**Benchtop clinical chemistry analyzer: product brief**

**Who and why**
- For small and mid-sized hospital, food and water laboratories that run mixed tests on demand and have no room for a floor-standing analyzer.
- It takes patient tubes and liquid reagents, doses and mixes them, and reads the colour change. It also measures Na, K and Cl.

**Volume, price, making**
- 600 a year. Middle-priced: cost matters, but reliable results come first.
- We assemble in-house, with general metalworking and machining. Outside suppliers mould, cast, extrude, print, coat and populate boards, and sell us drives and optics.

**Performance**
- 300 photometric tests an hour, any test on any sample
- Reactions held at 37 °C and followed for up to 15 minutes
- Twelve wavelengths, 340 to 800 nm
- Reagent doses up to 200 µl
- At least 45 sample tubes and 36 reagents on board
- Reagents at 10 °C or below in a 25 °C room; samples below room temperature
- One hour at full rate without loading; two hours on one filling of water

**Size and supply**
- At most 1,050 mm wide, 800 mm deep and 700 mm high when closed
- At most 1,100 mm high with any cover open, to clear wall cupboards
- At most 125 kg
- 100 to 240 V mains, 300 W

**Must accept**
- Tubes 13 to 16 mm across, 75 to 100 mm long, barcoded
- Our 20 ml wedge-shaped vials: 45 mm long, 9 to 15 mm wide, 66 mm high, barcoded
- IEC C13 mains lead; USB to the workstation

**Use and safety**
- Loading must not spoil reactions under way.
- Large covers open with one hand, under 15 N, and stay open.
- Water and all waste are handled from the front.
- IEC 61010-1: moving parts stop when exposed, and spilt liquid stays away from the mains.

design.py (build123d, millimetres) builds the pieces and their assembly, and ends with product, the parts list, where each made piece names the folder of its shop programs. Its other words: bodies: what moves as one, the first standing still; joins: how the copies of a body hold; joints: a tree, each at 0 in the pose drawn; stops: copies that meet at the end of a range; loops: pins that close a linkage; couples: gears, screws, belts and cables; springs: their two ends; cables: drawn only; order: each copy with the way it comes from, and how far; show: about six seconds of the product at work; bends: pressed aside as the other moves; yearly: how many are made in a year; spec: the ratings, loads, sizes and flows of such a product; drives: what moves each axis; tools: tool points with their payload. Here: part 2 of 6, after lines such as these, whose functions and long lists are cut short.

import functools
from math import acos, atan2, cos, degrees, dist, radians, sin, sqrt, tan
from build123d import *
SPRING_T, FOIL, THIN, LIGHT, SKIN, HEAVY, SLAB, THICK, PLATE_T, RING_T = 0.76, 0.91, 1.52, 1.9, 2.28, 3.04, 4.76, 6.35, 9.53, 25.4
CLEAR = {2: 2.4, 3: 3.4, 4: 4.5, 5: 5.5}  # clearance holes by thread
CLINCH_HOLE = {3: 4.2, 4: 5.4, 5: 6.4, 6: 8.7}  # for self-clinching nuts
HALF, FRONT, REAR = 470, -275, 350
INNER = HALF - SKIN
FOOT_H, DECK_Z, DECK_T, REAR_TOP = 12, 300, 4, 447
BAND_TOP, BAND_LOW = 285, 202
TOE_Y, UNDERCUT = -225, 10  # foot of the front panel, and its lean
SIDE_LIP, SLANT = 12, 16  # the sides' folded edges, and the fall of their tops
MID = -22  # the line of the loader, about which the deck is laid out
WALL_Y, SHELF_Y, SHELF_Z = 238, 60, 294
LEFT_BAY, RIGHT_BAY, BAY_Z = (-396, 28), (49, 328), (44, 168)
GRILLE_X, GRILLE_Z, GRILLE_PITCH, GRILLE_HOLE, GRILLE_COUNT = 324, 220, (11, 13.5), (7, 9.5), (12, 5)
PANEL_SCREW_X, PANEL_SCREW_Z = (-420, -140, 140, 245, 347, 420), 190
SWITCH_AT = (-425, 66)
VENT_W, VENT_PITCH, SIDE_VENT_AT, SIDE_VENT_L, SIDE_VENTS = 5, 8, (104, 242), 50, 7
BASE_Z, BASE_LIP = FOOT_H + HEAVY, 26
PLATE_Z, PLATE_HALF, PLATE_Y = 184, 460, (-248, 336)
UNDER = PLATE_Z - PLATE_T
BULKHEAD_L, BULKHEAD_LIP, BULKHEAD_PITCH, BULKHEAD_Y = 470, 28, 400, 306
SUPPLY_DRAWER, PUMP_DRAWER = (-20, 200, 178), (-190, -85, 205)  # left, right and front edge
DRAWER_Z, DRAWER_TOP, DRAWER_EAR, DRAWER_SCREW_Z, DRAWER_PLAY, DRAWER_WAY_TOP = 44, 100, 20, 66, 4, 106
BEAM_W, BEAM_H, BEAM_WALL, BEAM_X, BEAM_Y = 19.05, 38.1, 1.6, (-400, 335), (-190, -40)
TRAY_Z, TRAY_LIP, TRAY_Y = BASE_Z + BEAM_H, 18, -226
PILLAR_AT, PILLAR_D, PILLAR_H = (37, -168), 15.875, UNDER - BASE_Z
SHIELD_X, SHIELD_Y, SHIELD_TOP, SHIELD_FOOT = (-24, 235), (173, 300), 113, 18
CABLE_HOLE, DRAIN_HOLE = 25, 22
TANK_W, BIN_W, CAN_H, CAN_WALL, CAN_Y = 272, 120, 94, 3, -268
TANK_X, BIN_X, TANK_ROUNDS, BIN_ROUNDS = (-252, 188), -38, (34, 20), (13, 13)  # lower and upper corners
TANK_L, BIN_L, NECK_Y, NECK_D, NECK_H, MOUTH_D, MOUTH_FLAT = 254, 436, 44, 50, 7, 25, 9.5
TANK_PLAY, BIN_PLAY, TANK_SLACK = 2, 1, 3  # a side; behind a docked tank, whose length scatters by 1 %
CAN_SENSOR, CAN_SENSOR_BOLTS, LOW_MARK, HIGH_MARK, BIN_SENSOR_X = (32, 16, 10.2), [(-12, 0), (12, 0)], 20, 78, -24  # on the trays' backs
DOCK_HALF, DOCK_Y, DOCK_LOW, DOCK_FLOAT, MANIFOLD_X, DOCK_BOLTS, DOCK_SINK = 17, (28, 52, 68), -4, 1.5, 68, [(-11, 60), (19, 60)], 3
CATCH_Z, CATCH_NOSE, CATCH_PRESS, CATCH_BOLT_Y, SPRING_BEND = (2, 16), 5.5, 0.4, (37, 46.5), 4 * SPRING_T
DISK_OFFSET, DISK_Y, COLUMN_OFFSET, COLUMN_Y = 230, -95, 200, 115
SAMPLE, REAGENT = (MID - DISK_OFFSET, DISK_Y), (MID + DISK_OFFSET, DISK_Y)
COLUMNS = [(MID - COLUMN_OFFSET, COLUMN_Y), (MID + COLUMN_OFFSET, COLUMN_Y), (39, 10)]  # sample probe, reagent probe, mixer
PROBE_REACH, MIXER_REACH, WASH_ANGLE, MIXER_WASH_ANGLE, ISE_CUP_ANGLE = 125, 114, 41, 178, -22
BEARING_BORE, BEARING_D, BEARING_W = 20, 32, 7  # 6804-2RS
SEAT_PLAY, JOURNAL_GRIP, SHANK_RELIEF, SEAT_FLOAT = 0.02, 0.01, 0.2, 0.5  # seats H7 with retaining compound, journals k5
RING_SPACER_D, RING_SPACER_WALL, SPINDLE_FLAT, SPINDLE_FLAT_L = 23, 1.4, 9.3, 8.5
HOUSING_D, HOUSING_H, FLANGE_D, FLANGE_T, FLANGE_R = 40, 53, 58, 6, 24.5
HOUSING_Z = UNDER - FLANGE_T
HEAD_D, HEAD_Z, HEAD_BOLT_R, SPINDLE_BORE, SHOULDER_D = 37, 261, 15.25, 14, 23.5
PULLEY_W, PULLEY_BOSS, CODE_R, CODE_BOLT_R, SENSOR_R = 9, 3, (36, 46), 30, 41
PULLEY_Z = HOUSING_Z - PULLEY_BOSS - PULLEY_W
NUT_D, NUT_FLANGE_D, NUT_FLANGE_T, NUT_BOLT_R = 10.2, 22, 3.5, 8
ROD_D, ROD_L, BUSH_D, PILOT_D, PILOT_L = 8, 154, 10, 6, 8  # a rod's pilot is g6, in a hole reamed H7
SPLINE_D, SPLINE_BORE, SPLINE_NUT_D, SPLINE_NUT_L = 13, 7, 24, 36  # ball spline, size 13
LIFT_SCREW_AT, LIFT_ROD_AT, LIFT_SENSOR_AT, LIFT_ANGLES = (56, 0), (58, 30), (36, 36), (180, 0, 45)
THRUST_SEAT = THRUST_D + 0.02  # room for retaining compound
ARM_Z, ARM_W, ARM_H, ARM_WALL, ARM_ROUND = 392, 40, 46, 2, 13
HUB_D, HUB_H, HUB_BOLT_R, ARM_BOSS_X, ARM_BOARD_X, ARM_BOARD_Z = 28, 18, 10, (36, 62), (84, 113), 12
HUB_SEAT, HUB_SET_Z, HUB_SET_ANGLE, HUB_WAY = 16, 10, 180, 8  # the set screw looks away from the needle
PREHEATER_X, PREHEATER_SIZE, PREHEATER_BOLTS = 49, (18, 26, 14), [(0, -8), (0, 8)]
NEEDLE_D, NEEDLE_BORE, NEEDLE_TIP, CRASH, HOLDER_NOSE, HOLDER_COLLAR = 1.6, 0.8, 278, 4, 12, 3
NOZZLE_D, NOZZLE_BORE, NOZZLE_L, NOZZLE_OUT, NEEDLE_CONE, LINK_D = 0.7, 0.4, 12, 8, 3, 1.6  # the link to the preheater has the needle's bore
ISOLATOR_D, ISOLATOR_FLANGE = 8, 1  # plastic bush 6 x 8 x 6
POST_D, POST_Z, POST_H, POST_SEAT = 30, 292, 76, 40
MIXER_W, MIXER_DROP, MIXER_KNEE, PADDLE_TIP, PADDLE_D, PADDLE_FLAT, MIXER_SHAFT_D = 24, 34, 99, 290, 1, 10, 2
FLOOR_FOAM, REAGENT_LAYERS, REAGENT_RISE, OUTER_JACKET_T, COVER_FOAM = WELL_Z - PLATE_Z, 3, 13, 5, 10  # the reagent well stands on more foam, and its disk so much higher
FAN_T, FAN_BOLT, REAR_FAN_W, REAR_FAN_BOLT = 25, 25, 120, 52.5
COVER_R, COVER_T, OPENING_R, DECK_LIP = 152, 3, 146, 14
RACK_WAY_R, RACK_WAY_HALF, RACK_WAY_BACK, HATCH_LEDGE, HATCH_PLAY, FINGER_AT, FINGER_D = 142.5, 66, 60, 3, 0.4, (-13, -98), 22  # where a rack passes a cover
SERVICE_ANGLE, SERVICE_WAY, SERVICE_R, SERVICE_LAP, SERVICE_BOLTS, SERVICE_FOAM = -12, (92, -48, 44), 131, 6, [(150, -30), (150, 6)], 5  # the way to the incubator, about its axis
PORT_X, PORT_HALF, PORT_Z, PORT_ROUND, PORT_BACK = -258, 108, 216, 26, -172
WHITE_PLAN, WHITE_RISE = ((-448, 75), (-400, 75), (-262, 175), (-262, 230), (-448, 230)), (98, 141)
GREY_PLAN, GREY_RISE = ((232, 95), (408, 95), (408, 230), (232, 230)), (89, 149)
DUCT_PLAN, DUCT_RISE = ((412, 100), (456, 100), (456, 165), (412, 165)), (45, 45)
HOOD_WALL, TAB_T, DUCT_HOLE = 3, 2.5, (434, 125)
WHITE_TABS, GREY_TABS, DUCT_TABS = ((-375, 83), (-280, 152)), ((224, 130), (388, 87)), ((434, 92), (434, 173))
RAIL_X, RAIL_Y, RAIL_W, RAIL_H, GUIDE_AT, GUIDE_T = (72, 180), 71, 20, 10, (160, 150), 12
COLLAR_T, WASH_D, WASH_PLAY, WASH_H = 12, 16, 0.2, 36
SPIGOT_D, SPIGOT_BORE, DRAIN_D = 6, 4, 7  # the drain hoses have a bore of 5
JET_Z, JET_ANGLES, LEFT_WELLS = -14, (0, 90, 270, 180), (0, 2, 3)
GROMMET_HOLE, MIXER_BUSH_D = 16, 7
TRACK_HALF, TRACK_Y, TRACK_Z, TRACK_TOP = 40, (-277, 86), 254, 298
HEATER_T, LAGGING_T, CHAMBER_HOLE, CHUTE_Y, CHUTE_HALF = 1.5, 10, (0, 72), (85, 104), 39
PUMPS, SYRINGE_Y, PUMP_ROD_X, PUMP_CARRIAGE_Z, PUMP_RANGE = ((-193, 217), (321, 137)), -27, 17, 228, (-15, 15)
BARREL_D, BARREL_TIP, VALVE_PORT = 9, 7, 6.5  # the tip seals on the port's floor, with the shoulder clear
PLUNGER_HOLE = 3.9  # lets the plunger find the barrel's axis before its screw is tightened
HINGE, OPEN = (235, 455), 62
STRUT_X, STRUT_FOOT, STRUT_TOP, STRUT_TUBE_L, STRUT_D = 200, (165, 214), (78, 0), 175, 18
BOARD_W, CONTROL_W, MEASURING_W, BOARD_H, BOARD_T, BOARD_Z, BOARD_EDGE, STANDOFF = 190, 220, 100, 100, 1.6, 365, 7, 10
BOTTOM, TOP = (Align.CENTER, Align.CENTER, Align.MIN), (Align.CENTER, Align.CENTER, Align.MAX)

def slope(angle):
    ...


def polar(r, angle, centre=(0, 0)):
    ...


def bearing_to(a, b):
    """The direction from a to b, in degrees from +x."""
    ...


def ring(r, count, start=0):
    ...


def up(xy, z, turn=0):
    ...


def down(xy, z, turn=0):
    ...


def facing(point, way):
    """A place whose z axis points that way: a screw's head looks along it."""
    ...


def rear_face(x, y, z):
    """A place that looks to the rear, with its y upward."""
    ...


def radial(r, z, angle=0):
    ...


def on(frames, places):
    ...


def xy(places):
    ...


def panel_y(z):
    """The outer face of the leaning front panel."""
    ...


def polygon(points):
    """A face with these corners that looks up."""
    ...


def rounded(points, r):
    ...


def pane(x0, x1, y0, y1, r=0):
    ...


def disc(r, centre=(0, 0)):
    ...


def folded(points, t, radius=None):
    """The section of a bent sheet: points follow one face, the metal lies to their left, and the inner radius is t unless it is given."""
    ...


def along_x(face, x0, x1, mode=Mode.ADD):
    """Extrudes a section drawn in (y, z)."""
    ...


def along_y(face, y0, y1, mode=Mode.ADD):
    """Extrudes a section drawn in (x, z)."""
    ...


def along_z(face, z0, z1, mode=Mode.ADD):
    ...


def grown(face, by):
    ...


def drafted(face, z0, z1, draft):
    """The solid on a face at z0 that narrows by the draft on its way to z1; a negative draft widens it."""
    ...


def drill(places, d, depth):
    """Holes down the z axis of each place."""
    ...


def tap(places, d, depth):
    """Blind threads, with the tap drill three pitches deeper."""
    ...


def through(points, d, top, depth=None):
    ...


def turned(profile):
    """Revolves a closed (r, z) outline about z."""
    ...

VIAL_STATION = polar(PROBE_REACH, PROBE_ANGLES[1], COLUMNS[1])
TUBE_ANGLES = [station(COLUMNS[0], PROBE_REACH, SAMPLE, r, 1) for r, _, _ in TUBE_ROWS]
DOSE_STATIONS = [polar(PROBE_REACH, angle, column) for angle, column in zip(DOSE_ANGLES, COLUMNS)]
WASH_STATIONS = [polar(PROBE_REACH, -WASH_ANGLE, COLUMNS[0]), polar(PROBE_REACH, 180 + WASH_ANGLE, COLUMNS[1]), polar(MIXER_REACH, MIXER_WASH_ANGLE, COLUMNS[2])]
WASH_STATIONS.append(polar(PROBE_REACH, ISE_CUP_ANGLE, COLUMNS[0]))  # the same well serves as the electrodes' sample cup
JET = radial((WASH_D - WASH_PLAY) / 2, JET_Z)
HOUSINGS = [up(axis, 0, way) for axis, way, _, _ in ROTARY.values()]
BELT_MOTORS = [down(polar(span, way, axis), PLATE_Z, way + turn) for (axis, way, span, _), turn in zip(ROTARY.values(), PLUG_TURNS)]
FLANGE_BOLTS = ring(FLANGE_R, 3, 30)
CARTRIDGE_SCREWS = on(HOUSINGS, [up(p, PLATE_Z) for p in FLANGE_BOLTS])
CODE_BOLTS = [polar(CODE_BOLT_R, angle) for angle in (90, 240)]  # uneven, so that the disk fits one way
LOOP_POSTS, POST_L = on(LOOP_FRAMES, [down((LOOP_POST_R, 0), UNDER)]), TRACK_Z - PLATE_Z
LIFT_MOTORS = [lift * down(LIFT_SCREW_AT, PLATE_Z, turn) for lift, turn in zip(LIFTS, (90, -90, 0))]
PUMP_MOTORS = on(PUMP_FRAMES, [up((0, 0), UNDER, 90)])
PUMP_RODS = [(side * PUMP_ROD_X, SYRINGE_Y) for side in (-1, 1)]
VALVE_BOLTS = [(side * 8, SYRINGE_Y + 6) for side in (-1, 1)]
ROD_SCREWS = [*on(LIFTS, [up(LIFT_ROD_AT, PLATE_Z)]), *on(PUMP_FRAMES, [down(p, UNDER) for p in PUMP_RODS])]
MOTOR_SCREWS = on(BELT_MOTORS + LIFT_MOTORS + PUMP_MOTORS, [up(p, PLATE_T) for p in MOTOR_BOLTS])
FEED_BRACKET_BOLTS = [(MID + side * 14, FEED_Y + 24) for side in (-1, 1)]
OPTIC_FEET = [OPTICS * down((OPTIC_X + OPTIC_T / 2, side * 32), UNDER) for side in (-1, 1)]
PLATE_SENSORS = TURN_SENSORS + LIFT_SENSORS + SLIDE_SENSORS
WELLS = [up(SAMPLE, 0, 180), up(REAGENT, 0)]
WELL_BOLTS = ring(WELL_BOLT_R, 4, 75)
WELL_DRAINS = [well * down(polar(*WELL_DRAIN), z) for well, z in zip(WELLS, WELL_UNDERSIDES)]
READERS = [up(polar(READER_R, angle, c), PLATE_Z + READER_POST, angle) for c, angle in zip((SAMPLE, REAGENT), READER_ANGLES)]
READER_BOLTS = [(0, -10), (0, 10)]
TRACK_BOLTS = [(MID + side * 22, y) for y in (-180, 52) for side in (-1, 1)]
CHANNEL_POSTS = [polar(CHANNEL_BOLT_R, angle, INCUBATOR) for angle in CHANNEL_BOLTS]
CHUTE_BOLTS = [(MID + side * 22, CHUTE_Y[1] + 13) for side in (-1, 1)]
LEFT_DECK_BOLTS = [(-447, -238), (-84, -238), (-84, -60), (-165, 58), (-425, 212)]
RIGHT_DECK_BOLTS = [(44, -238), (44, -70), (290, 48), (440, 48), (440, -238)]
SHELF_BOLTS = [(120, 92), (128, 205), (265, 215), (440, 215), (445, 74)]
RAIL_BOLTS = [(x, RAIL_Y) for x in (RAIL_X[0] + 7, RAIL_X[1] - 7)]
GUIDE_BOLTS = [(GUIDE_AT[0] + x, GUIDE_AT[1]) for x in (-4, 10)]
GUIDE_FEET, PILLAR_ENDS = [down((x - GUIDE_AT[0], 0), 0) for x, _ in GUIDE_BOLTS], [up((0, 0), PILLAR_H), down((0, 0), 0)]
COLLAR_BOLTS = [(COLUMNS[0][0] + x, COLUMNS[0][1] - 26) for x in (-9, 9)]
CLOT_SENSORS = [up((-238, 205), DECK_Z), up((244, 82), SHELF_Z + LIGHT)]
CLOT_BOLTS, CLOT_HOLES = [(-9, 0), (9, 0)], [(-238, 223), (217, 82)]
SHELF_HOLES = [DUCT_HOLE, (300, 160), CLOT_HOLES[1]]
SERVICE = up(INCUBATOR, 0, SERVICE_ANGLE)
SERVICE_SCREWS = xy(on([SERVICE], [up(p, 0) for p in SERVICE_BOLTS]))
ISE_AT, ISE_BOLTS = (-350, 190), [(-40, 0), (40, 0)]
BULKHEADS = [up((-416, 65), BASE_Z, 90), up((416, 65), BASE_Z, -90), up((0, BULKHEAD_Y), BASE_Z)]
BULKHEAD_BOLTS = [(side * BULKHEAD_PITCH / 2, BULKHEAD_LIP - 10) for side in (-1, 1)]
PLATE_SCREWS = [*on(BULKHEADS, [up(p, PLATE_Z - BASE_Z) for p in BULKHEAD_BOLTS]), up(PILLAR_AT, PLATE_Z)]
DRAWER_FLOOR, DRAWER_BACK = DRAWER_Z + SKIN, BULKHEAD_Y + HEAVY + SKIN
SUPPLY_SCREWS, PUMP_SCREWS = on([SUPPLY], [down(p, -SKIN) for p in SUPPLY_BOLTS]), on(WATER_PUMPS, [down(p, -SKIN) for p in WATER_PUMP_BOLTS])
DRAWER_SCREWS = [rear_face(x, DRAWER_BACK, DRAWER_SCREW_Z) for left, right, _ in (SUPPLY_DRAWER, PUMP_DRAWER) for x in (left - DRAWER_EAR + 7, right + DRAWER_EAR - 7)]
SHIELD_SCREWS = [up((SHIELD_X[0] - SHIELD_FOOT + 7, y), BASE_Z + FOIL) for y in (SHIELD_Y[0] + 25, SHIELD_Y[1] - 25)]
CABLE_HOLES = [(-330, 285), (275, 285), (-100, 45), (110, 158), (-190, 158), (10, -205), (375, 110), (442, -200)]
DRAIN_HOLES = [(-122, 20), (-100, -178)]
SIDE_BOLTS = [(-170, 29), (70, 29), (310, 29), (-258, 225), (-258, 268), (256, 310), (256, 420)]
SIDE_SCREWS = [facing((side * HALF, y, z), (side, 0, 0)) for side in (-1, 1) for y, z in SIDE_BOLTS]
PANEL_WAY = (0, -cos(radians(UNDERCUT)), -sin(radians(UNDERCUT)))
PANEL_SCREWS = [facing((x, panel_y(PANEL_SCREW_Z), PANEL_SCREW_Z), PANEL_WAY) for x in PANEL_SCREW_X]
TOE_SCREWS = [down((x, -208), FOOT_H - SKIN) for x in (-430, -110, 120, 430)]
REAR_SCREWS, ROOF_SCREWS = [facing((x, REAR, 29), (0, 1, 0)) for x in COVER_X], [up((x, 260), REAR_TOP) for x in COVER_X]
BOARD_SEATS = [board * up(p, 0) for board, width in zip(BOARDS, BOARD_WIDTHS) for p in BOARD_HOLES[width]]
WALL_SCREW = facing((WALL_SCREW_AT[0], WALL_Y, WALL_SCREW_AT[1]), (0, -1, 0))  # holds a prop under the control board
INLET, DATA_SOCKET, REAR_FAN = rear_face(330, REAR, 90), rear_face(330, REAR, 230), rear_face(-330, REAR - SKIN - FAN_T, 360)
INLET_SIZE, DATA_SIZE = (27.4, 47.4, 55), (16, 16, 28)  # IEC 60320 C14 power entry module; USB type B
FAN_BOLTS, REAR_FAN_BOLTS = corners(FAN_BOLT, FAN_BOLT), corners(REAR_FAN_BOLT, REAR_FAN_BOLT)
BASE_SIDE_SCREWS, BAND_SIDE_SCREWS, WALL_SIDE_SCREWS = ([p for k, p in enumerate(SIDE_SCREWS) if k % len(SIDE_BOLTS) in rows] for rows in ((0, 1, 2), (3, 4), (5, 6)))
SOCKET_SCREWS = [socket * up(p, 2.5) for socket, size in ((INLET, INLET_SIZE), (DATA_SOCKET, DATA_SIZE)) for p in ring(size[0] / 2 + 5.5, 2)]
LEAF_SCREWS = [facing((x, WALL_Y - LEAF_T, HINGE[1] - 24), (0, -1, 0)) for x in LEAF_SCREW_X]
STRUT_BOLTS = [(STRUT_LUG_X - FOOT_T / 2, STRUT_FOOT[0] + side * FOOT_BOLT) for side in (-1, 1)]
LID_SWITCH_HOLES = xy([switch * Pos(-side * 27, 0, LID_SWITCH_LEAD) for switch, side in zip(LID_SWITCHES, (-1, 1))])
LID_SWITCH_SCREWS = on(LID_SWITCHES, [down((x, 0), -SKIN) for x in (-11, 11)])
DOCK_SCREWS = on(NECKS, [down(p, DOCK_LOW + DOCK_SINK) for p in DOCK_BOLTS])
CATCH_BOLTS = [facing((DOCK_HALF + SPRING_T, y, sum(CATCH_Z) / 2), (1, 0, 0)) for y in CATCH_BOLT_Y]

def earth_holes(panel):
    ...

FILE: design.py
def make_supply_shield():
    """Roof and walls that keep drips and spray from the mains supply; it is open away from the water."""
    (left, right), (front, back) = SHIELD_X, SHIELD_Y
    with BuildPart() as shield:
        along_y(folded([(left - SHIELD_FOOT, BASE_Z), (left, BASE_Z), (left, SHIELD_TOP), (right, SHIELD_TOP)], FOIL), front + 2, back)
        along_x(folded([(front, BASE_Z), (front, SHIELD_TOP), (front + 10, SHIELD_TOP)], FOIL), left + 2, right)
        drill(SHIELD_SCREWS, CLEAR[4], FOIL)
    return shield.part


def bulkhead(cable_ways, d, z):
    """Channel that carries the main plate."""
    high = UNDER - BASE_Z
    with BuildPart() as wall:
        along_x(folded([(BULKHEAD_LIP, high), (0, high), (0, 0), (BULKHEAD_LIP, 0)], HEAVY), -BULKHEAD_L / 2, BULKHEAD_L / 2)
        drill([facing((x, -1, z), (0, -1, 0)) for x in cable_ways], d, 6)
        through(BULKHEAD_BOLTS, CLINCH_HOLE[5], high, HEAVY)
    return wall.part


def make_bulkhead():
    return bulkhead((-140, 0, 140), 44, (UNDER - BASE_Z) / 2)


def make_rear_bulkhead():
    """The drawers of supply and pumps pass its windows, and come out over the base's edge once the rear cover is off."""
    with BuildPart() as wall:
        add(bulkhead((-140, 0, 140), 30, 122))
        for left, right, _ in (SUPPLY_DRAWER, PUMP_DRAWER):
            along_y(pane(left - DRAWER_PLAY, right + DRAWER_PLAY, DRAWER_Z - DRAWER_PLAY - BASE_Z, DRAWER_WAY_TOP - BASE_Z, 3), 0, HEAVY, Mode.SUBTRACT)
        drill(on([BULKHEADS[2].inverse()], DRAWER_SCREWS), CLINCH_HOLE[4], SKIN + HEAVY)
    return wall.part


def drawer(edges, unit_screws, vents):
    """Hangs by two screws on the rear bulkhead; the holes in its back take air, and a finger."""
    left, right, front = edges
    low, spread = DRAWER_Z + 5 * SKIN, (right - left) / vents
    with BuildPart() as tray:
        along_x(folded([(front, DRAWER_Z), (DRAWER_BACK, DRAWER_Z), (DRAWER_BACK, low)], SKIN), left, right)
        along_y(pane(left - DRAWER_EAR, right + DRAWER_EAR, low, DRAWER_TOP, 3), DRAWER_BACK - SKIN, DRAWER_BACK)
        drill([rear_face(left + spread * (k + 0.5), DRAWER_BACK, (low + DRAWER_TOP) / 2) for k in range(vents)], 26, SKIN)
        drill(DRAWER_SCREWS + unit_screws, CLEAR[4], SKIN)
    return tray.part


def make_supply_drawer():
    return drawer(SUPPLY_DRAWER, SUPPLY_SCREWS, 5)


def make_pump_drawer():
    return drawer(PUMP_DRAWER, PUMP_SCREWS, 2)


def make_cross_beam():
    """Box tube under the containers' trays."""
    with BuildPart() as beam:
        along_x(pane(-BEAM_W / 2, BEAM_W / 2, 0, BEAM_H, 3), *BEAM_X)
        along_x(pane(BEAM_WALL - BEAM_W / 2, BEAM_W / 2 - BEAM_WALL, BEAM_WALL, BEAM_H - BEAM_WALL, 3 - BEAM_WALL), *BEAM_X, Mode.SUBTRACT)
    return beam.part


def make_pillar():
    """Holds up the front of the main plate, between the bays."""
    with BuildPart() as pillar:
        Cylinder(PILLAR_D / 2, PILLAR_H, align=BOTTOM)
        tap(PILLAR_ENDS, 5, 10)
    return pillar.part


def tray(width, length, play, sensors):
    """Guides a container by its sides; sensors look at it through the back, which stops the bin, while a tank stops on its dock."""
    half, back = width / 2 + play + LIGHT, CAN_Y + length + LIGHT
    windows = [rear_face(x, back, z) for x, z in sensors]
    with BuildPart() as guide:
        along_y(folded([(-half, TRAY_LIP + 12), (-half, 0), (half, 0), (half, TRAY_LIP + 12)], LIGHT), TRAY_Y, back - 8)
        along_x(folded([(back - 20, 0), (back, 0), (back, max(z for _, z in sensors) + 12)], LIGHT), 8 - half, half - 8)
        drill(windows, 14, LIGHT)
        drill(on(windows, [up(p, 0) for p in CAN_SENSOR_BOLTS]), 3, LIGHT)
    return guide.part


def make_tank_tray():
    return tray(TANK_W, TANK_L + TANK_SLACK, TANK_PLAY, [(0, LOW_MARK), (0, HIGH_MARK)])


def make_bin_tray():
    return tray(BIN_W, BIN_L, BIN_PLAY, [(BIN_SENSOR_X, LOW_MARK)])


READER_POSTS = xy(on(READERS, [up(p, 0) for p in READER_BOLTS]))
DECK_POSTS = [*LEFT_DECK_BOLTS, *RIGHT_DECK_BOLTS, *WHITE_TABS]
PLATE_TAPS = {3: xy(on(WELLS, [up(p, 0) for p in WELL_BOLTS]) + DOCK_SCREWS), 4: [*xy(LOOP_POSTS), *TRACK_BOLTS, *READER_POSTS, *CHANNEL_POSTS, *DECK_POSTS, *SHELF_BOLTS, *FEED_BRACKET_BOLTS, *CHUTE_BOLTS], 8: xy(PLATE_SENSORS)}
PLATE_HOLES = {
    HOUSING_D: xy(HOUSINGS),
    23.5: xy(BELT_MOTORS),  # room to tension the belts
    22.5: xy(LIFT_MOTORS + PUMP_MOTORS),
    4.2: xy(MOTOR_SCREWS[: 4 * len(BELT_MOTORS)]),
    CLEAR[3]: xy(MOTOR_SCREWS[4 * len(BELT_MOTORS) :]),
    CLEAR[4]: xy(CARTRIDGE_SCREWS + OPTIC_FEET),
    PILOT_D: xy(ROD_SCREWS),
    CLEAR[5]: xy(PLATE_SCREWS) + STRUT_BOLTS,
    CABLE_HOLE: CABLE_HOLES,
    DRAIN_HOLE: DRAIN_HOLES + xy(WELL_DRAINS),
    **PLATE_TAPS,
}


def make_main_plate():
    """Tooling plate that locates every axis."""
    with BuildPart() as plate:
        with BuildSketch():
            add(pane(-PLATE_HALF, PLATE_HALF, *PLATE_Y, 6))
            add(pane(MID - CHUTE_HALF + 1, MID + CHUTE_HALF - 1, CHUTE_Y[0] - 2, CHUTE_Y[1] - 1, 2), mode=Mode.SUBTRACT)
            for d, points in PLATE_HOLES.items():
                with Locations(*points):
                    Circle(d / 2, mode=Mode.SUBTRACT)
        extrude(amount=PLATE_T)
    return plate.part


def make_left_side():
    """Side panel; its slanted top and its front edges are folded in."""
    nose, crown = FRONT - SKIN, REAR_TOP
    slant = lambda y: HINGE[1] - (HINGE[0] - y) * slope(SLANT)
    peak = HINGE[0] - (HINGE[1] - crown) / slope(SLANT)
    outline = [(panel_y(FOOT_H), FOOT_H), (REAR, FOOT_H), (REAR, crown), (peak, crown), (nose, slant(nose)), (nose, BAND_LOW), (panel_y(BAND_LOW), BAND_LOW)]
    edges = [(3, 4, 14, 4.5), (4, 5, 4.5, 1), (6, 0, 3, 1)]  # from corner, to corner, and how short of each the fold ends
    with BuildPart() as side:
        along_x(polygon(outline), -HALF, -INNER)
        for a, b, lead, trail in edges:
            start, way = Vector(-HALF, *outline[a]), (Vector(0, *outline[b]) - Vector(0, *outline[a]))
            section = Plane(origin=start, x_dir=(0, -way.Z, way.Y), z_dir=way)
            extrude(section.offset(-20 * (a == 3)) * pane(-1, 2 * SKIN, -1, SKIN + 1), way.length + 20 * (a == 3) + 3 * (b != 4), dir=section.z_dir, mode=Mode.SUBTRACT)
        for a, b, lead, trail in edges:
            start, way = Vector(-HALF, *outline[a]), (Vector(0, *outline[b]) - Vector(0, *outline[a]))
            section = Plane(origin=start, x_dir=(0, -way.Z, way.Y), z_dir=way).offset(lead)
            extrude(section * folded([(0, SIDE_LIP), (0, 0), (8, 0)], SKIN), way.length - lead - trail, dir=section.z_dir)
        with BuildSketch(Plane.YZ.offset(-HALF)):  # vents
            with Locations(SIDE_VENT_AT):
                with GridLocations(VENT_PITCH, 0, SIDE_VENTS, 1):
                    SlotOverall(SIDE_VENT_L, VENT_W, rotation=90)
        extrude(amount=SKIN, mode=Mode.SUBTRACT)
        drill(SIDE_SCREWS[: len(SIDE_BOLTS)], CLEAR[4], SKIN)
        drill(LID_SWITCH_SCREWS[:2], CLEAR[3], SKIN)
        earth_holes("Left side")
    return side.part


def make_right_side():
    with BuildPart() as side:
        add(make_left_side().mirror(Plane.YZ))
    return side.part


def port_section(inset, y):
    """The rack port's trough across x at depth y; it narrows toward the disk."""
    inset += (y - FRONT) * slope(5)
    low, high, lean = PORT_Z + inset, DECK_Z + 60, slope(3)
    half = lambda z: PORT_HALF - inset + (z - PORT_Z) * lean
    face = polygon([(PORT_X - half(low), low), (PORT_X + half(low), low), (PORT_X + half(high), high), (PORT_X - half(high), high)])
    return face.fillet_2d(PORT_ROUND - inset, face.vertices().group_by(Axis.Y)[0])


def make_front_band():
    """The grey band under the decks, with the rack port, the loader's notch and the cooler's grille."""
    lip = lambda z: (panel_y(z) + SKIN / cos(radians(UNDERCUT)), z)
    across, down_to = HALF - SIDE_LIP - 1, PANEL_SCREW_Z - 9
    with BuildPart() as band:
        along_x(folded([lip(down_to), lip(BAND_LOW), (FRONT, BAND_LOW), (FRONT, BAND_TOP)][::-1], SKIN), -across, across)
        along_z(folded([(-INNER, FRONT + 27), (-INNER, FRONT), (INNER, FRONT), (INNER, FRONT + 27)], SKIN), BAND_LOW + 10, BAND_TOP - 3)
        with BuildSketch(Plane.XZ.offset(-FRONT)):
            add(port_section(-0.7, FRONT))
            add(pane(MID - TRACK_HALF - 1, MID + TRACK_HALF + 1, TRACK_Z - 0.5, DECK_Z, 1))
            columns, rows = GRILLE_COUNT
            with Locations(*((GRILLE_X + GRILLE_PITCH[0] * i, GRILLE_Z + GRILLE_PITCH[1] * j) for i in range(columns) for j in range(rows) if i > 3 or j < 2)):
                Rectangle(*GRILLE_HOLE)
            add(pane(GRILLE_X - GRILLE_HOLE[0] / 2, GRILLE_X + 3 * GRILLE_PITCH[0] + GRILLE_HOLE[0] / 2, GRILLE_Z + 2 * GRILLE_PITCH[1] - GRILLE_HOLE[1] / 2, GRILLE_Z + 4 * GRILLE_PITCH[1] + GRILLE_HOLE[1] / 2, 2))
        extrude(amount=-SKIN, mode=Mode.SUBTRACT)
        drill(PANEL_SCREWS, CLINCH_HOLE[3], 6)
        drill(BAND_SIDE_SCREWS, CLINCH_HOLE[4], 6)
        earth_holes("Front band")
    return band.part


def make_front_panel():
    """The leaning panel with the containers' bays; its foot is folded under the base."""
    across, low, top = HALF - SIDE_LIP - 0.5, FOOT_H - SKIN, BAND_LOW - 2.4
    face = Plane(origin=(0, TOE_Y, FOOT_H), x_dir=(1, 0, 0), z_dir=PANEL_WAY)
    rise = lambda z: (z - FOOT_H) / cos(radians(UNDERCUT))
    with BuildPart() as panel:
        along_x(folded([(panel_y(top), top), (panel_y(low), low), (TOE_Y + 27, low)], SKIN), -across, across)
        with BuildSketch(face):
            for bay in (LEFT_BAY, RIGHT_BAY):
                add(pane(*bay, rise(BAY_Z[0]), rise(BAY_Z[1]), 12))
            with Locations((SWITCH_AT[0], rise(SWITCH_AT[1]))):
                Rectangle(19.2, 12.9)  # rocker switch cut-out
        extrude(amount=-SKIN, mode=Mode.SUBTRACT)
        drill(PANEL_SCREWS, CLEAR[3], SKIN)
        drill(TOE_SCREWS, CLEAR[4], SKIN)
        earth_holes("Front panel")
    return panel.part


STANDOFFS = on(BOARD_SEATS, [Pos(0, 0, -STANDOFF)])


def make_rear_wall():
    """Closes the deck at the rear, and carries the hinge and the boards."""
    low, top = SHELF_Z + 0.3, REAR_TOP - SKIN
    with BuildPart() as wall:
        along_x(folded([(WALL_Y + 32, top), (WALL_Y, top), (WALL_Y, top - 30)], SKIN), 8 - INNER, INNER - 8)
        along_z(folded([(-INNER, WALL_Y + 28), (-INNER, WALL_Y), (INNER, WALL_Y), (INNER, WALL_Y + 28)], SKIN), low, top - 7)
        drill([p * Rot(180, 0, 0) for p in STANDOFFS], 4.2, SKIN)
        drill(LEAF_SCREWS + ROOF_SCREWS + WALL_SIDE_SCREWS, CLINCH_HOLE[4], 6)
        drill([WALL_SCREW], CLEAR[3], SKIN)
        earth_holes("Rear wall")
    return wall.part


def make_rear_cover():
    """Roof and back of the electronics bay, with vents, fan, mains inlet and data socket."""
    with BuildPart() as cover:
        along_x(folded([(REAR, FOOT_H), (REAR, REAR_TOP), (WALL_Y + 5, REAR_TOP)], SKIN), 0.3 - INNER, INNER - 0.3)
        with BuildSketch(Plane(rear_face(0, REAR, 0))):
            with Locations((0, 110), (-150, 370)):
                with GridLocations(12, 0, 20, 1):
                    SlotOverall(70, VENT_W, rotation=90)
            with Locations((-REAR_FAN.position.X, REAR_FAN.position.Z)):
                for x in (VENT_PITCH * k for k in range(-6, 7)):
                    with Locations((x, 0)):
                        SlotOverall(2 * round(sqrt((REAR_FAN_W / 2 - 3) ** 2 - x**2)), VENT_W, rotation=90)
                with Locations(*REAR_FAN_BOLTS):
                    Circle(CLEAR[4] / 2)
            for socket, (w, h, _) in ((INLET, INLET_SIZE), (DATA_SOCKET, DATA_SIZE)):
                with Locations((-socket.position.X, socket.position.Z)):
                    Rectangle(w + 0.4, h + 0.4)
        extrude(amount=-SKIN, mode=Mode.SUBTRACT)
        drill(REAR_SCREWS + ROOF_SCREWS, CLEAR[4], SKIN)
        drill(SOCKET_SCREWS, CLINCH_HOLE[3], 6)
        earth_holes("Rear cover")
    return cover.part


def pump_window(pump):
    return pane(pump[0] - 27, pump[0] + 27, pump[1] + SYRINGE_Y - 14, pump[1] + SYRINGE_Y + 14, 3)


def service_way(margin=0):
    """The opening over the incubator's groove, through which a strip lifts out and the groove is wiped."""
    inner, front, back = SERVICE_WAY
    face = (disc(SERVICE_R + margin) & pane(inner - margin, 2 * SERVICE_R, front - margin, back + margin)).faces()[0]
    return face.fillet_2d(5 + margin, face.vertices())


def make_service_hatch():
    """Shuts the way to the incubator."""
    (x, front), (_, back) = SERVICE_BOLTS
    with BuildPart() as hatch:
        with BuildSketch():
            add([service_way(SERVICE_LAP), pane(SERVICE_R - 10, x + 7, front - 7, back + 7, 5)])
        extrude(amount=LIGHT)
        through(SERVICE_BOLTS, CLEAR[3], LIGHT)
    return hatch.part


def make_service_lagging():
    """Plugs the openings in the shelf and the incubator's cover."""
    with BuildPart() as foam:
        along_z(service_way(-0.5), 0, SERVICE_FOAM)
    return foam.part


def make_shelf():
    """Grey floor behind the right deck, over the incubator."""
    left, track = MID - TRACK_HALF, MID + TRACK_HALF + 1
    with BuildPart() as shelf:
        with BuildSketch():
            add(rounded([(track, SHELF_Y), (INNER - 0.3, SHELF_Y), (INNER - 0.3, WALL_Y - 0.5), (left, WALL_Y - 0.5), (left, 97), (track, 97)], 2))
            add([pump_window(PUMPS[1]), service_way().moved(SERVICE)], mode=Mode.SUBTRACT)
            add(pane(STRUT_X - 11, STRUT_X + 11, STRUT_FOOT[0] - 15, STRUT_FOOT[0] + 16, 10), mode=Mode.SUBTRACT)
            for point, d in ((COLUMNS[1], SPLINE_D + 3), (DOSE_STATIONS[1], 14), *((p, GROMMET_HOLE) for p in SHELF_HOLES)):
                add(disc(d / 2, point), mode=Mode.SUBTRACT)
        extrude(amount=LIGHT)
        through(SHELF_BOLTS, CLEAR[4], LIGHT)
        through([*GUIDE_BOLTS, *xy(on(CLOT_SENSORS[1:], [up(p, 0) for p in CLOT_BOLTS]))], CLEAR[3], LIGHT)
        through([*GREY_TABS, *DUCT_TABS, *RAIL_BOLTS, *SERVICE_SCREWS], CLINCH_HOLE[3], LIGHT)
    return shelf.part


# ---------------------------------------------------------------- decks and hoods


def deck_room(wall):
    """All that lies under a deck and behind its front lip."""
    with BuildPart() as room:
        low, lip = PORT_Z - 80, FRONT + 0.5 + wall
        along_x(polygon([(lip - (DECK_Z - low) * slope(1), low), (REAR, low), (REAR, DECK_Z - wall), (lip, DECK_Z - wall)]), -HALF - 80, HALF + 80)
    return room.part


def port_body(inset, front=FRONT - 6):
    return Solid.make_loft([Plane.XZ.offset(-y) * port_section(inset, y).outer_wire() for y in (front, PORT_BACK + 22)], ruled=True)


def deck_outline(x0, x1, y1, low):
    return drafted(pane(x0, x1, FRONT + 0.5, y1), DECK_Z, low, -1)


def deck_opening(face):
    add(drafted(face, DECK_Z - DECK_T, DECK_Z + 1, -2), mode=Mode.SUBTRACT)


def disk_opening(centre):
    deck_opening(disc(OPENING_R, centre))
    deck_opening(pane(centre[0] - 4.3, centre[0] + 4.3, centre[1], centre[1] + OPENING_R + 4))  # keys the cover


def port_mouth():
    """Where the port opens into the well."""
    return port_body(-0.5) & drafted(disc(COVER_R + 2, SAMPLE), PORT_Z - 5, DECK_Z + 1, -1)


LEFT_DECK = (1.8 - INNER, MID - TRACK_HALF - 0.8, WALL_Y - 0.8)  # left, right and rear edge


def make_left_deck():
    """White deck over the sample disk, with the rack port sunk into its front."""
    with BuildPart() as deck:
        add(deck_outline(*LEFT_DECK, DECK_Z - DECK_LIP))
        fillet(deck.edges().filter_by(Axis.X).group_by(Axis.Z)[-1].sort_by(Axis.Y)[0], 3)
        add(deck_room(DECK_T), mode=Mode.SUBTRACT)
        add(port_body(0) & deck_outline(*LEFT_DECK, PORT_Z - 5))
        add(port_body(DECK_T), mode=Mode.SUBTRACT)
        add(port_mouth(), mode=Mode.SUBTRACT)
        disk_opening(SAMPLE)
        deck_opening(pump_window(PUMPS[0]))
        for point, d in ((COLUMNS[0], SPLINE_D + 3), (DOSE_STATIONS[0], 14), ((-425, 172), 16), ((-279, 198), 22), ((-193, 219), 20), (CLOT_HOLES[0], 16), (LID_SWITCH_HOLES[0], 7)):
            deck_opening(disc(d / 2, point))
        through([WASH_STATIONS[k] for k in LEFT_WELLS], WASH_D, DECK_Z, DECK_T)
        through([*LEFT_DECK_BOLTS, *WHITE_TABS], CLEAR[4], DECK_Z, DECK_T)
        through([*COLLAR_BOLTS, *xy(on(CLOT_SENSORS[:1], [up(p, 0) for p in CLOT_BOLTS])), *xy(on([up(ISE_AT, 0)], [up(p, 0) for p in ISE_BOLTS]))], CLEAR[3], DECK_Z, DECK_T)
    return deck.part


def make_right_deck():
    """White deck over the reagent disk."""
    left = MID + TRACK_HALF + 0.8
    with BuildPart() as deck:
        add(deck_outline(left, INNER - 1.8, SHELF_Y - 0.5, DECK_Z - DECK_LIP))
        fillet(deck.edges().filter_by(Axis.X).group_by(Axis.Z)[-1].sort_by(Axis.Y)[0], 3)
        add(deck_room(DECK_T), mode=Mode.SUBTRACT)
        disk_opening(REAGENT)
        x, y, r = *COLUMNS[2], POST_D / 2 + 1.5
        deck_opening(pane(left - 30, x + r, y - r, y + r, r - 0.5))
        deck_opening(disc(3.5, LID_SWITCH_HOLES[1]))
        through([WASH_STATIONS[1]], WASH_D, DECK_Z, DECK_T)
        through(RIGHT_DECK_BOLTS, CLEAR[4], DECK_Z, DECK_T)
    return deck.part


def cover_opening(face):
    return drafted(face, -DECK_T - 1, COVER_T + 1, -1.5)


def disk_cover(openings):
    """A lid for a well; its spigot and key lie in the deck's opening."""
    with BuildPart() as cover:
        add(drafted(disc(COVER_R), 0, COVER_T, 1))
        add(drafted(disc(OPENING_R - 0.4), 0, -DECK_T, 2))
        add(drafted(pane(-4, 4, OPENING_R - 2, OPENING_R + 3.5), 0, -DECK_T + 1, 2))
        add(drafted(disc(OPENING_R - 2.8), 0, -DECK_T - 1, -2), mode=Mode.SUBTRACT)
        add([cover_opening(face) for face in openings], mode=Mode.SUBTRACT)
    return cover.part

def rack_way(margin=0, r=RACK_WAY_R):
    """The plan through which the front rack lifts straight off its pegs."""
    face = (disc(r) & pane(-RACK_WAY_HALF - margin, RACK_WAY_HALF + margin, -2 * r, margin - RACK_WAY_BACK)).faces()[0]
    return face.fillet_2d(5 + margin, face.vertices())


GRIP, HATCH_GRIP = pane(-19, 19, -26, -14, 5), pane(-30, 4, -COVER_R, -86, 5)
REAGENT_OPENINGS = [GRIP.moved(Pos(-14, -14)), disc(5, (VIAL_STATION[0] - REAGENT[0], VIAL_STATION[1] - REAGENT[1]))]
SAMPLE_OPENINGS = [
    GRIP,
    rack_way(),
    pane(3 - PORT_HALF, PORT_HALF - 3, -COVER_R - 20, PORT_BACK - DISK_Y, 12).moved(Pos(PORT_X - SAMPLE[0], 0)),
    *(disc(5, polar(PROBE_REACH, angle, (COLUMNS[0][0] - SAMPLE[0], COLUMNS[0][1] - SAMPLE[1]))) for angle in TUBE_ANGLES),
]


def make_sample_cover():
    return disk_cover(SAMPLE_OPENINGS)


def make_reagent_cover():
    """The hatch lies flush in it, on a ledge at its sides and rear."""
    with BuildPart() as cover:
        add(disk_cover(REAGENT_OPENINGS))
        add(drafted(rack_way(HATCH_LEDGE), 0, COVER_T + 1, -1.5), mode=Mode.SUBTRACT)
        add(drafted(rack_way(2 * HATCH_LEDGE, RACK_WAY_R + 2), 0, -2.4, 1))
        add(drafted(rack_way(0, RACK_WAY_R - 0.3), 0, -COVER_T, -1.5), mode=Mode.SUBTRACT)
    return cover.part


def make_reagent_hatch():
    """Lifted out by a finger, through the chute, for a rack to pass."""
    with BuildPart() as hatch:
        add(drafted(rack_way(HATCH_LEDGE - HATCH_PLAY, RACK_WAY_R - HATCH_PLAY), 0, COVER_T, 1))
        add(cover_opening(HATCH_GRIP), mode=Mode.SUBTRACT)
    return hatch.part


def make_reagent_lagging():
    """Foam under the reagent cover, which reaches down inside the well's wall."""
    with BuildPart() as foam:
        with BuildSketch():
            Circle(RACK_WAY_R)
            add([rack_way(2 * HATCH_LEDGE + 0.5, 2 * RACK_WAY_R), *REAGENT_OPENINGS], mode=Mode.SUBTRACT)
        extrude(amount=COVER_FOAM)
    return foam.part


def make_hatch_lagging():
    """Foam plug under the reagent hatch, with a hole for the finger."""
    with BuildPart() as foam:
        along_z(rack_way(-1, RACK_WAY_R - 1), 0, COVER_FOAM)
        through([FINGER_AT], FINGER_D, COVER_FOAM)
    return foam.part


def hood_body(plan, rise, wall):
    """A hood's outside, or with a wall the room in it; the top slopes up toward the rear."""
    front, back = min(y for _, y in plan), max(y for _, y in plan)
    tilt = bearing_to((front, rise[0]), (back, rise[1]))
    with BuildPart() as body:
        add(drafted(grown(polygon(plan), -wall), -1 if wall else 0, rise[1] + 10, 2))
        split(bisect_by=Plane(Pos(0, front, rise[0]) * Rot(tilt, 0, 0)).offset(-wall), keep=Keep.BOTTOM)
        fillet([e for e in body.edges() if e.center().Z > 1], 7 - wall)
    return body.part


def hood(plan, rise, tabs, screw):
    """A shell with two feet that it is screwed down by."""
    with BuildPart() as shell:
        add(hood_body(plan, rise, 0))
        for tab in tabs:
            toward = bearing_to(tab, polygon(plan).closest_points(Vector(*tab))[0].to_tuple())
            along_z(pane(-6, 10, -6, 6, 2).moved(up(tab, 0, toward)), 0, TAB_T)
        add(hood_body(plan, rise, HOOD_WALL), mode=Mode.SUBTRACT)
        through(tabs, CLEAR[screw], HOOD_WALL)
    return shell.part


def make_white_hood():
    """Covers the electrode unit."""
    return hood(WHITE_PLAN, WHITE_RISE, WHITE_TABS, 4)


def syringe_window(margin=0):
    x, half, top = PUMPS[1][0], 25 + margin, 83 + margin
    return polygon([(x - half - 4, -2), (x + half + 4, -2), (x + half, top), (x - half, top)])


HOOD_HATCH = (248, 312, 128, 168)


def make_grey_hood():
    """Covers the reagent syringe, which shows in its window; a raised rim surrounds the hatch for the tube's fitting."""
    front, back = GREY_PLAN[0][1], GREY_PLAN[2][1]
    roof = Plane(Pos(0, front, GREY_RISE[0]) * Rot(bearing_to((front, GREY_RISE[0]), (back, GREY_RISE[1])), 0, 0))
    with BuildPart() as shell:
        add(hood(GREY_PLAN, GREY_RISE, GREY_TABS, 3))
        rim = drafted(grown(pane(*HOOD_HATCH, 4), 3.2), GREY_RISE[0], GREY_RISE[1], 1)
        add(rim.split(roof.offset(-1), Keep.TOP).split(roof.offset(5), Keep.BOTTOM))
        add(drafted(pane(*HOOD_HATCH, 4), GREY_RISE[0] + 10, GREY_RISE[1] + 5, -1), mode=Mode.SUBTRACT)
        along_y(syringe_window(), front - 1, front + 9, Mode.SUBTRACT)
    return shell.part


def make_cable_duct():
    """Leads the lid's cable up from under the shelf."""
    with BuildPart() as duct:
        add(hood(DUCT_PLAN, DUCT_RISE, DUCT_TABS, 3))
        through([DUCT_HOLE], 10, DUCT_RISE[0], 2 * HOOD_WALL)
    return duct.part


RAIL_PLAN, RAIL_GROOVE = pane(*RAIL_X, RAIL_Y - RAIL_W / 2, RAIL_Y + RAIL_W / 2, 4), pane(RAIL_X[0] + 14, RAIL_X[1] - 14, RAIL_Y - 6, RAIL_Y + 6, 5.5)


def make_drip_rail():
    """Red rail whose groove catches drops behind the reagent deck."""
    with BuildPart() as rail:
        along_z(RAIL_PLAN, 0, RAIL_H)
        along_z(RAIL_GROOVE, RAIL_H - 5, RAIL_H, Mode.SUBTRACT)
        through(RAIL_BOLTS, CLEAR[3], RAIL_H)
        through(RAIL_BOLTS, 6.5, RAIL_H, 3)
    return rail.part


def make_tube_guide():
    """Red fork behind the reagent column."""
    outline = [(-11, 0), (17, 0), (15, 16), (27, 26), (27, 32), (2, 29), (-14, 41), (-32, 41), (-32, 28), (-11, 16)]
    with BuildPart() as guide:
        along_y(rounded(outline, 2), -GUIDE_T / 2, GUIDE_T / 2)
        tap(GUIDE_FEET, 3, 8)
    return guide.part


def make_splash_collar():
    """Red collar that keeps spills out of the sample column's hole."""
    with BuildPart() as collar:
        along_z(pane(-19, 19, -46, 16, 9), 0, COLLAR_T)
        through([(0, 0)], SPLINE_D + 2, COLLAR_T)
        through([(x - COLUMNS[0][0], y - COLUMNS[0][1]) for x, y in COLLAR_BOLTS], 3, COLLAR_T)
    return collar.part


WASH_PROFILE = [
    (SPIGOT_BORE / 2, -WASH_H - 8), (SPIGOT_D / 2, -WASH_H - 8), (SPIGOT_D / 2, -WASH_H), (WASH_D / 2 - 0.6, -WASH_H), ((WASH_D - WASH_PLAY) / 2, -WASH_H + 2), ((WASH_D - WASH_PLAY) / 2, 0), (10, 0), (10, 2),
    (5.5, 2), (5.5, -9), (2.5, -9), (2.5, -WASH_H + 3), (SPIGOT_BORE / 2, -WASH_H + 3),
]  # fmt: skip


def make_wash_well():
    """Cup in which a jet rinses a needle or the paddle; its spigot drains 9 ml/s, more than twice what jet and needle bring."""
    with BuildPart() as well:
        turned(WASH_PROFILE)
        drill([JET], 3, 6.5)
    return well.part


# ---------------------------------------------------------------- containers


def can_body(width, length, wall, neck):
    section = pane(wall - width / 2, width / 2 - wall, wall, CAN_H - wall)
    for row, r in zip((0, -1), TANK_ROUNDS if neck else BIN_ROUNDS):
        section = section.fillet_2d(r - wall, section.vertices().group_by(Axis.Y)[row])
    with BuildPart() as body:
        along_y(section, wall, length - wall)
        fillet([e for f in body.faces().filter_by(Axis.Y) for e in f.edges()], 11 - wall)
        if neck:
            with BuildPart(mode=Mode.PRIVATE) as boss:
                add(drafted(disc(NECK_D / 2 - wall, (0, NECK_Y)), CAN_H - 10, CAN_H + NECK_H - wall, 5))
                fillet(boss.edges().sort_by(Axis.Z)[-1], 6.5 - wall)
            add(boss.part)
    return body.part


def tank_mouth():
    """Its flat keys the stopper, so that the spout points at the dock."""
    face = (disc(MOUTH_D / 2, (0, NECK_Y)) & pane(-MOUTH_D, MOUTH_D, NECK_Y - MOUTH_FLAT, NECK_Y + MOUTH_D)).faces()[0]
    return face.fillet_2d(4, face.vertices().group_by(Axis.Y)[0])


def make_tank():
    """5.5 litres of clean or waste water."""
    with BuildPart() as tank:
        add(can_body(TANK_W, TANK_L, 0, True))
        add(can_body(TANK_W, TANK_L, CAN_WALL, True), mode=Mode.SUBTRACT)
        along_z(tank_mouth(), CAN_H + NECK_H - 2 * CAN_WALL, CAN_H + NECK_H, Mode.SUBTRACT)
    return tank.part


def make_tank_catch():
    """Two of these leaves, on the dock's sides, drop into the cap's notches; a tank is drawn out against 30 N."""
    line = [(DOCK_HALF, DOCK_Y[1] - 1), (DOCK_HALF, CATCH_NOSE), (DOCK_HALF - CATCH_NOSE, 0), (DOCK_HALF + 1, -CATCH_NOSE - 1)]
    with BuildPart() as leaf:
        along_z(folded(line, SPRING_T, SPRING_BEND), *CATCH_Z)
        drill(CATCH_BOLTS, CLEAR[3], SPRING_T)
    return leaf.part


BIN_MOUTH_HALF = MID - BIN_X + CHUTE_HALF - 1  # reaches under the whole chute, either way round
BIN_MOUTH = (-BIN_MOUTH_HALF, BIN_MOUTH_HALF, 24, BIN_L - 24, 6)


def make_bin():
    """Takes the spent cuvette strips."""
    with BuildPart() as can:
        add(can_body(BIN_W, BIN_L, 0, False))
        add(can_body(BIN_W, BIN_L, CAN_WALL, False), mode=Mode.SUBTRACT)
        along_z(pane(*BIN_MOUTH), CAN_H - 3 * CAN_WALL, CAN_H, Mode.SUBTRACT)
    return can.part


# ---------------------------------------------------------------- cartridges and lifts

SEAT_R, JOURNAL_R, RELIEF_R, PULLEY_SEAT_R = (BEARING_D + SEAT_PLAY) / 2, (BEARING_BORE + JOURNAL_GRIP) / 2, (BEARING_BORE - SHANK_RELIEF) / 2, (BEARING_BORE - SEAT_PLAY) / 2
HOUSING_PROFILE = [
    (SEAT_R + 0.5, 0), (FLANGE_D / 2 - 0.5, 0), (FLANGE_D / 2, 0.5), (FLANGE_D / 2, FLANGE_T), (HOUSING_D / 2 - 0.02, FLANGE_T), (HOUSING_D / 2 - 0.02, HOUSING_H - 1), (HOUSING_D / 2 - 1, HOUSING_H),
    (SEAT_R + 0.5, HOUSING_H), (SEAT_R, HOUSING_H - 0.5), (SEAT_R, HOUSING_H - BEARING_W), (SEAT_R - 1.5, HOUSING_H - BEARING_W), (SEAT_R - 1.5, BEARING_W + SEAT_FLOAT), (SEAT_R, BEARING_W + SEAT_FLOAT), (SEAT_R, 0.5),
]  # fmt: skip
SPINDLE_L, SHANK_L, LOW_JOURNAL, RING_SPACER_L = HEAD_Z - PULLEY_Z, HOUSING_Z + HOUSING_H - PULLEY_Z, HOUSING_Z - PULLEY_Z, HOUSING_H - 2 * BEARING_W
SPINDLE_PROFILE = [
    (SPINDLE_BORE / 2, 0), (BEARING_BORE / 2 - 0.5, 0), (PULLEY_SEAT_R, 1), (PULLEY_SEAT_R, LOW_JOURNAL - 0.5), (JOURNAL_R, LOW_JOURNAL), (JOURNAL_R, LOW_JOURNAL + BEARING_W),
    (RELIEF_R, LOW_JOURNAL + BEARING_W + 1), (RELIEF_R, SHANK_L - BEARING_W - 1), (JOURNAL_R, SHANK_L - BEARING_W), (JOURNAL_R, SHANK_L), (SHOULDER_D / 2, SHANK_L), (SHOULDER_D / 2, SHANK_L + 1), (HEAD_D / 2, SHANK_L + 1),
    (HEAD_D / 2, SPINDLE_L - 0.5), (HEAD_D / 2 - 0.5, SPINDLE_L), (SPLINE_NUT_D / 2 + 0.5, SPINDLE_L), (SPLINE_NUT_D / 2, SPINDLE_L - 0.5), (SPLINE_NUT_D / 2, SPINDLE_L - SPLINE_NUT_L + 2), (SPINDLE_BORE / 2, SPINDLE_L - SPLINE_NUT_L + 2),
]  # fmt: skip
HEAD_BOLTS = ring(HEAD_BOLT_R, 3, 60)
SPLINE_NUT_Z = HEAD_Z - SPLINE_NUT_L + 2
SPLINE_SET_Z = HEAD_Z - 16
SPINDLE_SET = radial(HEAD_D / 2, SPLINE_SET_Z - PULLEY_Z)


def make_bearing_housing():
    """The upper bearing lies on its shoulder; the lower one finds its own place in a deeper seat."""
    with BuildPart() as housing:
        turned(HOUSING_PROFILE)
        through(FLANGE_BOLTS, 4, FLANGE_T)
    return housing.part


def make_spindle():
    """Its head carries a disk on three screws, or a ball spline's keyed nut in its bore; the flat clocks the pulley."""
    with BuildPart() as spindle:
        turned(SPINDLE_PROFILE)
        along_z(pane(SPINDLE_FLAT, BEARING_BORE, -BEARING_BORE, BEARING_BORE), 0, SPINDLE_FLAT_L, Mode.SUBTRACT)
        tap([up(p, SPINDLE_L) for p in HEAD_BOLTS], 3, 7)
        drill([SPINDLE_SET], 4, 8)
    return spindle.part


def make_ring_spacer():
    """Lies between the inner rings, so that pressing the lower one home loads no balls."""
    with BuildPart() as spacer:
        Cylinder(RING_SPACER_D / 2, RING_SPACER_L, align=BOTTOM)
        through([(0, 0)], RING_SPACER_D - 2 * RING_SPACER_WALL, RING_SPACER_L)
    return spacer.part


def make_code_disk():
    """Half of it covers the sensor, which so tells on which side of home the axis stands; the edge along +x is home."""
    small, large = CODE_R
    with BuildPart() as code:
        with BuildSketch():
            Circle(large)
            add(pane(-large, large, -large, 0), mode=Mode.SUBTRACT)
            Circle(small)
            Circle(SHOULDER_D / 2 + 0.15, mode=Mode.SUBTRACT)
        extrude(amount=FOIL)
        through(CODE_BOLTS, CLEAR[3], FOIL)
    return code.part


def nut_holes(centre, turn):
    through([centre], NUT_D + 0.3, PLATE_T)
    through([polar(NUT_BOLT_R, turn + a, centre) for a in (0, 180)], 3, PLATE_T)


def make_lift_carriage():
    """Takes a column's thrust bearing, the lift's nut and the guide bush."""
    with BuildPart() as carriage:
        along_z(rounded([(-14, -14), (70, -14), (70, 42), (28, 42), (-14, 5)], 9), 0, PLATE_T)
        through([(0, 0)], THRUST_SEAT, PLATE_T)
        through([LIFT_ROD_AT], BUSH_D, PLATE_T)
        nut_holes(LIFT_SCREW_AT, 90)
    return carriage.part


def make_pump_carriage():
    with BuildPart() as carriage:
        along_z(rounded([(-25, SYRINGE_Y - 9), (25, SYRINGE_Y - 9), (25, SYRINGE_Y + 9), (13, 13), (-13, 13), (-25, SYRINGE_Y + 9)], 4), 0, PLATE_T)
        through(PUMP_RODS, BUSH_D, PLATE_T)
        through([(0, SYRINGE_Y)], PLUNGER_HOLE, PLATE_T)
        nut_holes((0, 0), 0)
    return carriage.part


def make_pump_head():
    """Sits on the pilots of a pump's two rods and carries its valve; the syringe's barrel passes through it, clear all round."""
    with BuildPart() as head:
        along_z(pane(-24, 24, SYRINGE_Y - 10, SYRINGE_Y + 12, 3), 0, PLATE_T)
        through([(0, SYRINGE_Y)], BARREL_D + 1, PLATE_T)
        through(PUMP_RODS, PILOT_D, PLATE_T)
        through(VALVE_BOLTS, CLEAR[3], PLATE_T)
    return head.part


# ---------------------------------------------------------------- probe arms and mixer

BEAM_TOP = ARM_Z + SLAB
HUB_BOLTS, HUB_SET, ARM_RIM = ring(HUB_BOLT_R, 3, HUB_SET_ANGLE + 60), radial(HUB_D / 2, HUB_SET_Z, HUB_SET_ANGLE), -SLAB - 2
HUB_PROFILE = [
    (SPLINE_D / 2 + 0.5, 0), (HUB_D / 2, 0), (HUB_D / 2, HUB_H - 1), (HUB_D / 2 - 1, HUB_H), (HUB_WAY / 2 + 1, HUB_H), (HUB_WAY / 2, HUB_H - 1), (HUB_WAY / 2, HUB_SEAT), (SPLINE_D / 2, HUB_SEAT), (SPLINE_D / 2, 0.5),
]  # fmt: skip
HOLDER_STOP, HOLDER_TOP = ARM_BOARD_Z - CRASH, ARM_BOARD_Z + BOARD_T + 3
HOLDER_PROFILE = [
    (NEEDLE_D / 2 + 0.025, -HOLDER_NOSE), (2, -HOLDER_NOSE), (2.97, 3 - HOLDER_NOSE), (2.97, ISOLATOR_FLANGE), (5, ISOLATOR_FLANGE), (5, HOLDER_COLLAR), (3, HOLDER_COLLAR), (3, HOLDER_STOP),
    (2, HOLDER_STOP), (2, HOLDER_TOP), (NEEDLE_D / 2 + 0.025, HOLDER_TOP),
]  # fmt: skip
NEEDLE_L = BEAM_TOP + HOLDER_TOP + 4 - NEEDLE_TIP
NEEDLE_END = [(NEEDLE_BORE / 2 + 0.05, NOZZLE_OUT), (NEEDLE_D / 2, NOZZLE_OUT + NEEDLE_CONE)]
SPRING_D, SPRING_WIRE, SPRING_FREE, SPRING_L = 8, 0.5, 14, ARM_BOARD_Z - HOLDER_COLLAR


def arm_plan(r):
    with BuildSketch() as plan:
        with Locations((PROBE_REACH / 2, 0)):
            SlotCenterToCenter(PROBE_REACH, 2 * r)
    return plan.face()


def make_arm_beam():
    with BuildPart() as beam:
        along_z(arm_plan(ARM_W / 2 - ARM_WALL - 0.7), 0, SLAB)
        through([(0, 0)], SPLINE_D + 0.4, SLAB)
        through([(PROBE_REACH, 0)], ISOLATOR_D, SLAB)
        through([*HUB_BOLTS, *((x, 0) for x in ARM_BOSS_X), *((PREHEATER_X + x, y) for x, y in PREHEATER_BOLTS)], CLEAR[3], SLAB)
        through([(x, 0) for x in ARM_BOARD_X], 3, SLAB)
    return beam.part


def make_arm_hub():
    """Sits with its shoulder on the column's end; a set screw on the column's flat clocks it."""
    with BuildPart() as hub:
        turned(HUB_PROFILE)
        tap([down(p, 0) for p in HUB_BOLTS], 3, 7)
        drill([HUB_SET], 4, 9)
    return hub.part


def arm_body(wall):
    with BuildPart() as body:
        add(drafted(arm_plan(ARM_W / 2 - wall), ARM_RIM - bool(wall), ARM_RIM + ARM_H - wall, 2))
        fillet(body.edges().group_by(Axis.Z)[-1], ARM_ROUND - wall)
    return body.part


def make_arm_cover():
    """White shell over beam, board and needle holder; z = 0 is the top of the beam."""
    with BuildPart() as cover:
        add(arm_body(0))
        add(arm_body(ARM_WALL), mode=Mode.SUBTRACT)
        for x in ARM_BOSS_X:  # screw bosses
            add(drafted(disc(2.7, (x, 0)), 0, ARM_RIM + ARM_H - 1, -0.6))
            add(drafted(disc(1.17, (x, 0)), 0, 10, 0.55), mode=Mode.SUBTRACT)
    return cover.part


def make_needle_holder():
    """Slides in the isolator and the board against the crash spring; lifting its collar off the isolator takes 1 pF from the needle, which signals a crash."""
    with BuildPart() as holder:
        turned(HOLDER_PROFILE)
    return holder.part


def make_needle():
    """Its end is ground to a cone that runs into the nozzle; z = 0 is the nozzle's mouth."""
    with BuildPart() as needle:
        turned([(NEEDLE_BORE / 2, NOZZLE_OUT), *NEEDLE_END, (NEEDLE_D / 2, NEEDLE_L), (NEEDLE_BORE / 2, NEEDLE_L)])
    return needle.part


def make_nozzle():
    """Silver-soldered into the needle: a dose leaves it at up to 4 m/s, and its rim holds 0.09 microlitres."""
    with BuildPart() as nozzle:
        Cylinder(NOZZLE_D / 2, NOZZLE_L, align=BOTTOM)
        through([(0, 0)], NOZZLE_BORE, NOZZLE_L)
    return nozzle.part


def make_crash_spring():
    with BuildPart() as spring:
        Cylinder(SPRING_D / 2, SPRING_L, align=BOTTOM)
        through([(0, 0)], SPRING_D - 2 * SPRING_WIRE, SPRING_L)
    return spring.part


POST_PROFILE = [(SPLINE_D / 2 + 0.5, 0), (POST_D / 2 - 0.5, 0), (POST_D / 2, 0.5), (POST_D / 2, POST_H - 3), (POST_D / 2 - 3, POST_H), (3.5, POST_H), (3.5, POST_SEAT), (SPLINE_D / 2, POST_SEAT), (SPLINE_D / 2, 0.5)]
POST_BOLTS, POST_SET, MIXER_MOTOR_BOLTS = ring(7.75, 2), radial(POST_D / 2, POST_SEAT - 12), [(MIXER_REACH, y) for y in (-5, 5)]
MIXER_FOOT = POST_Z + POST_H - MIXER_DROP
COUPLING_L, COUPLING_STEP, COUPLING_Z = 15, 7, MIXER_FOOT - 16
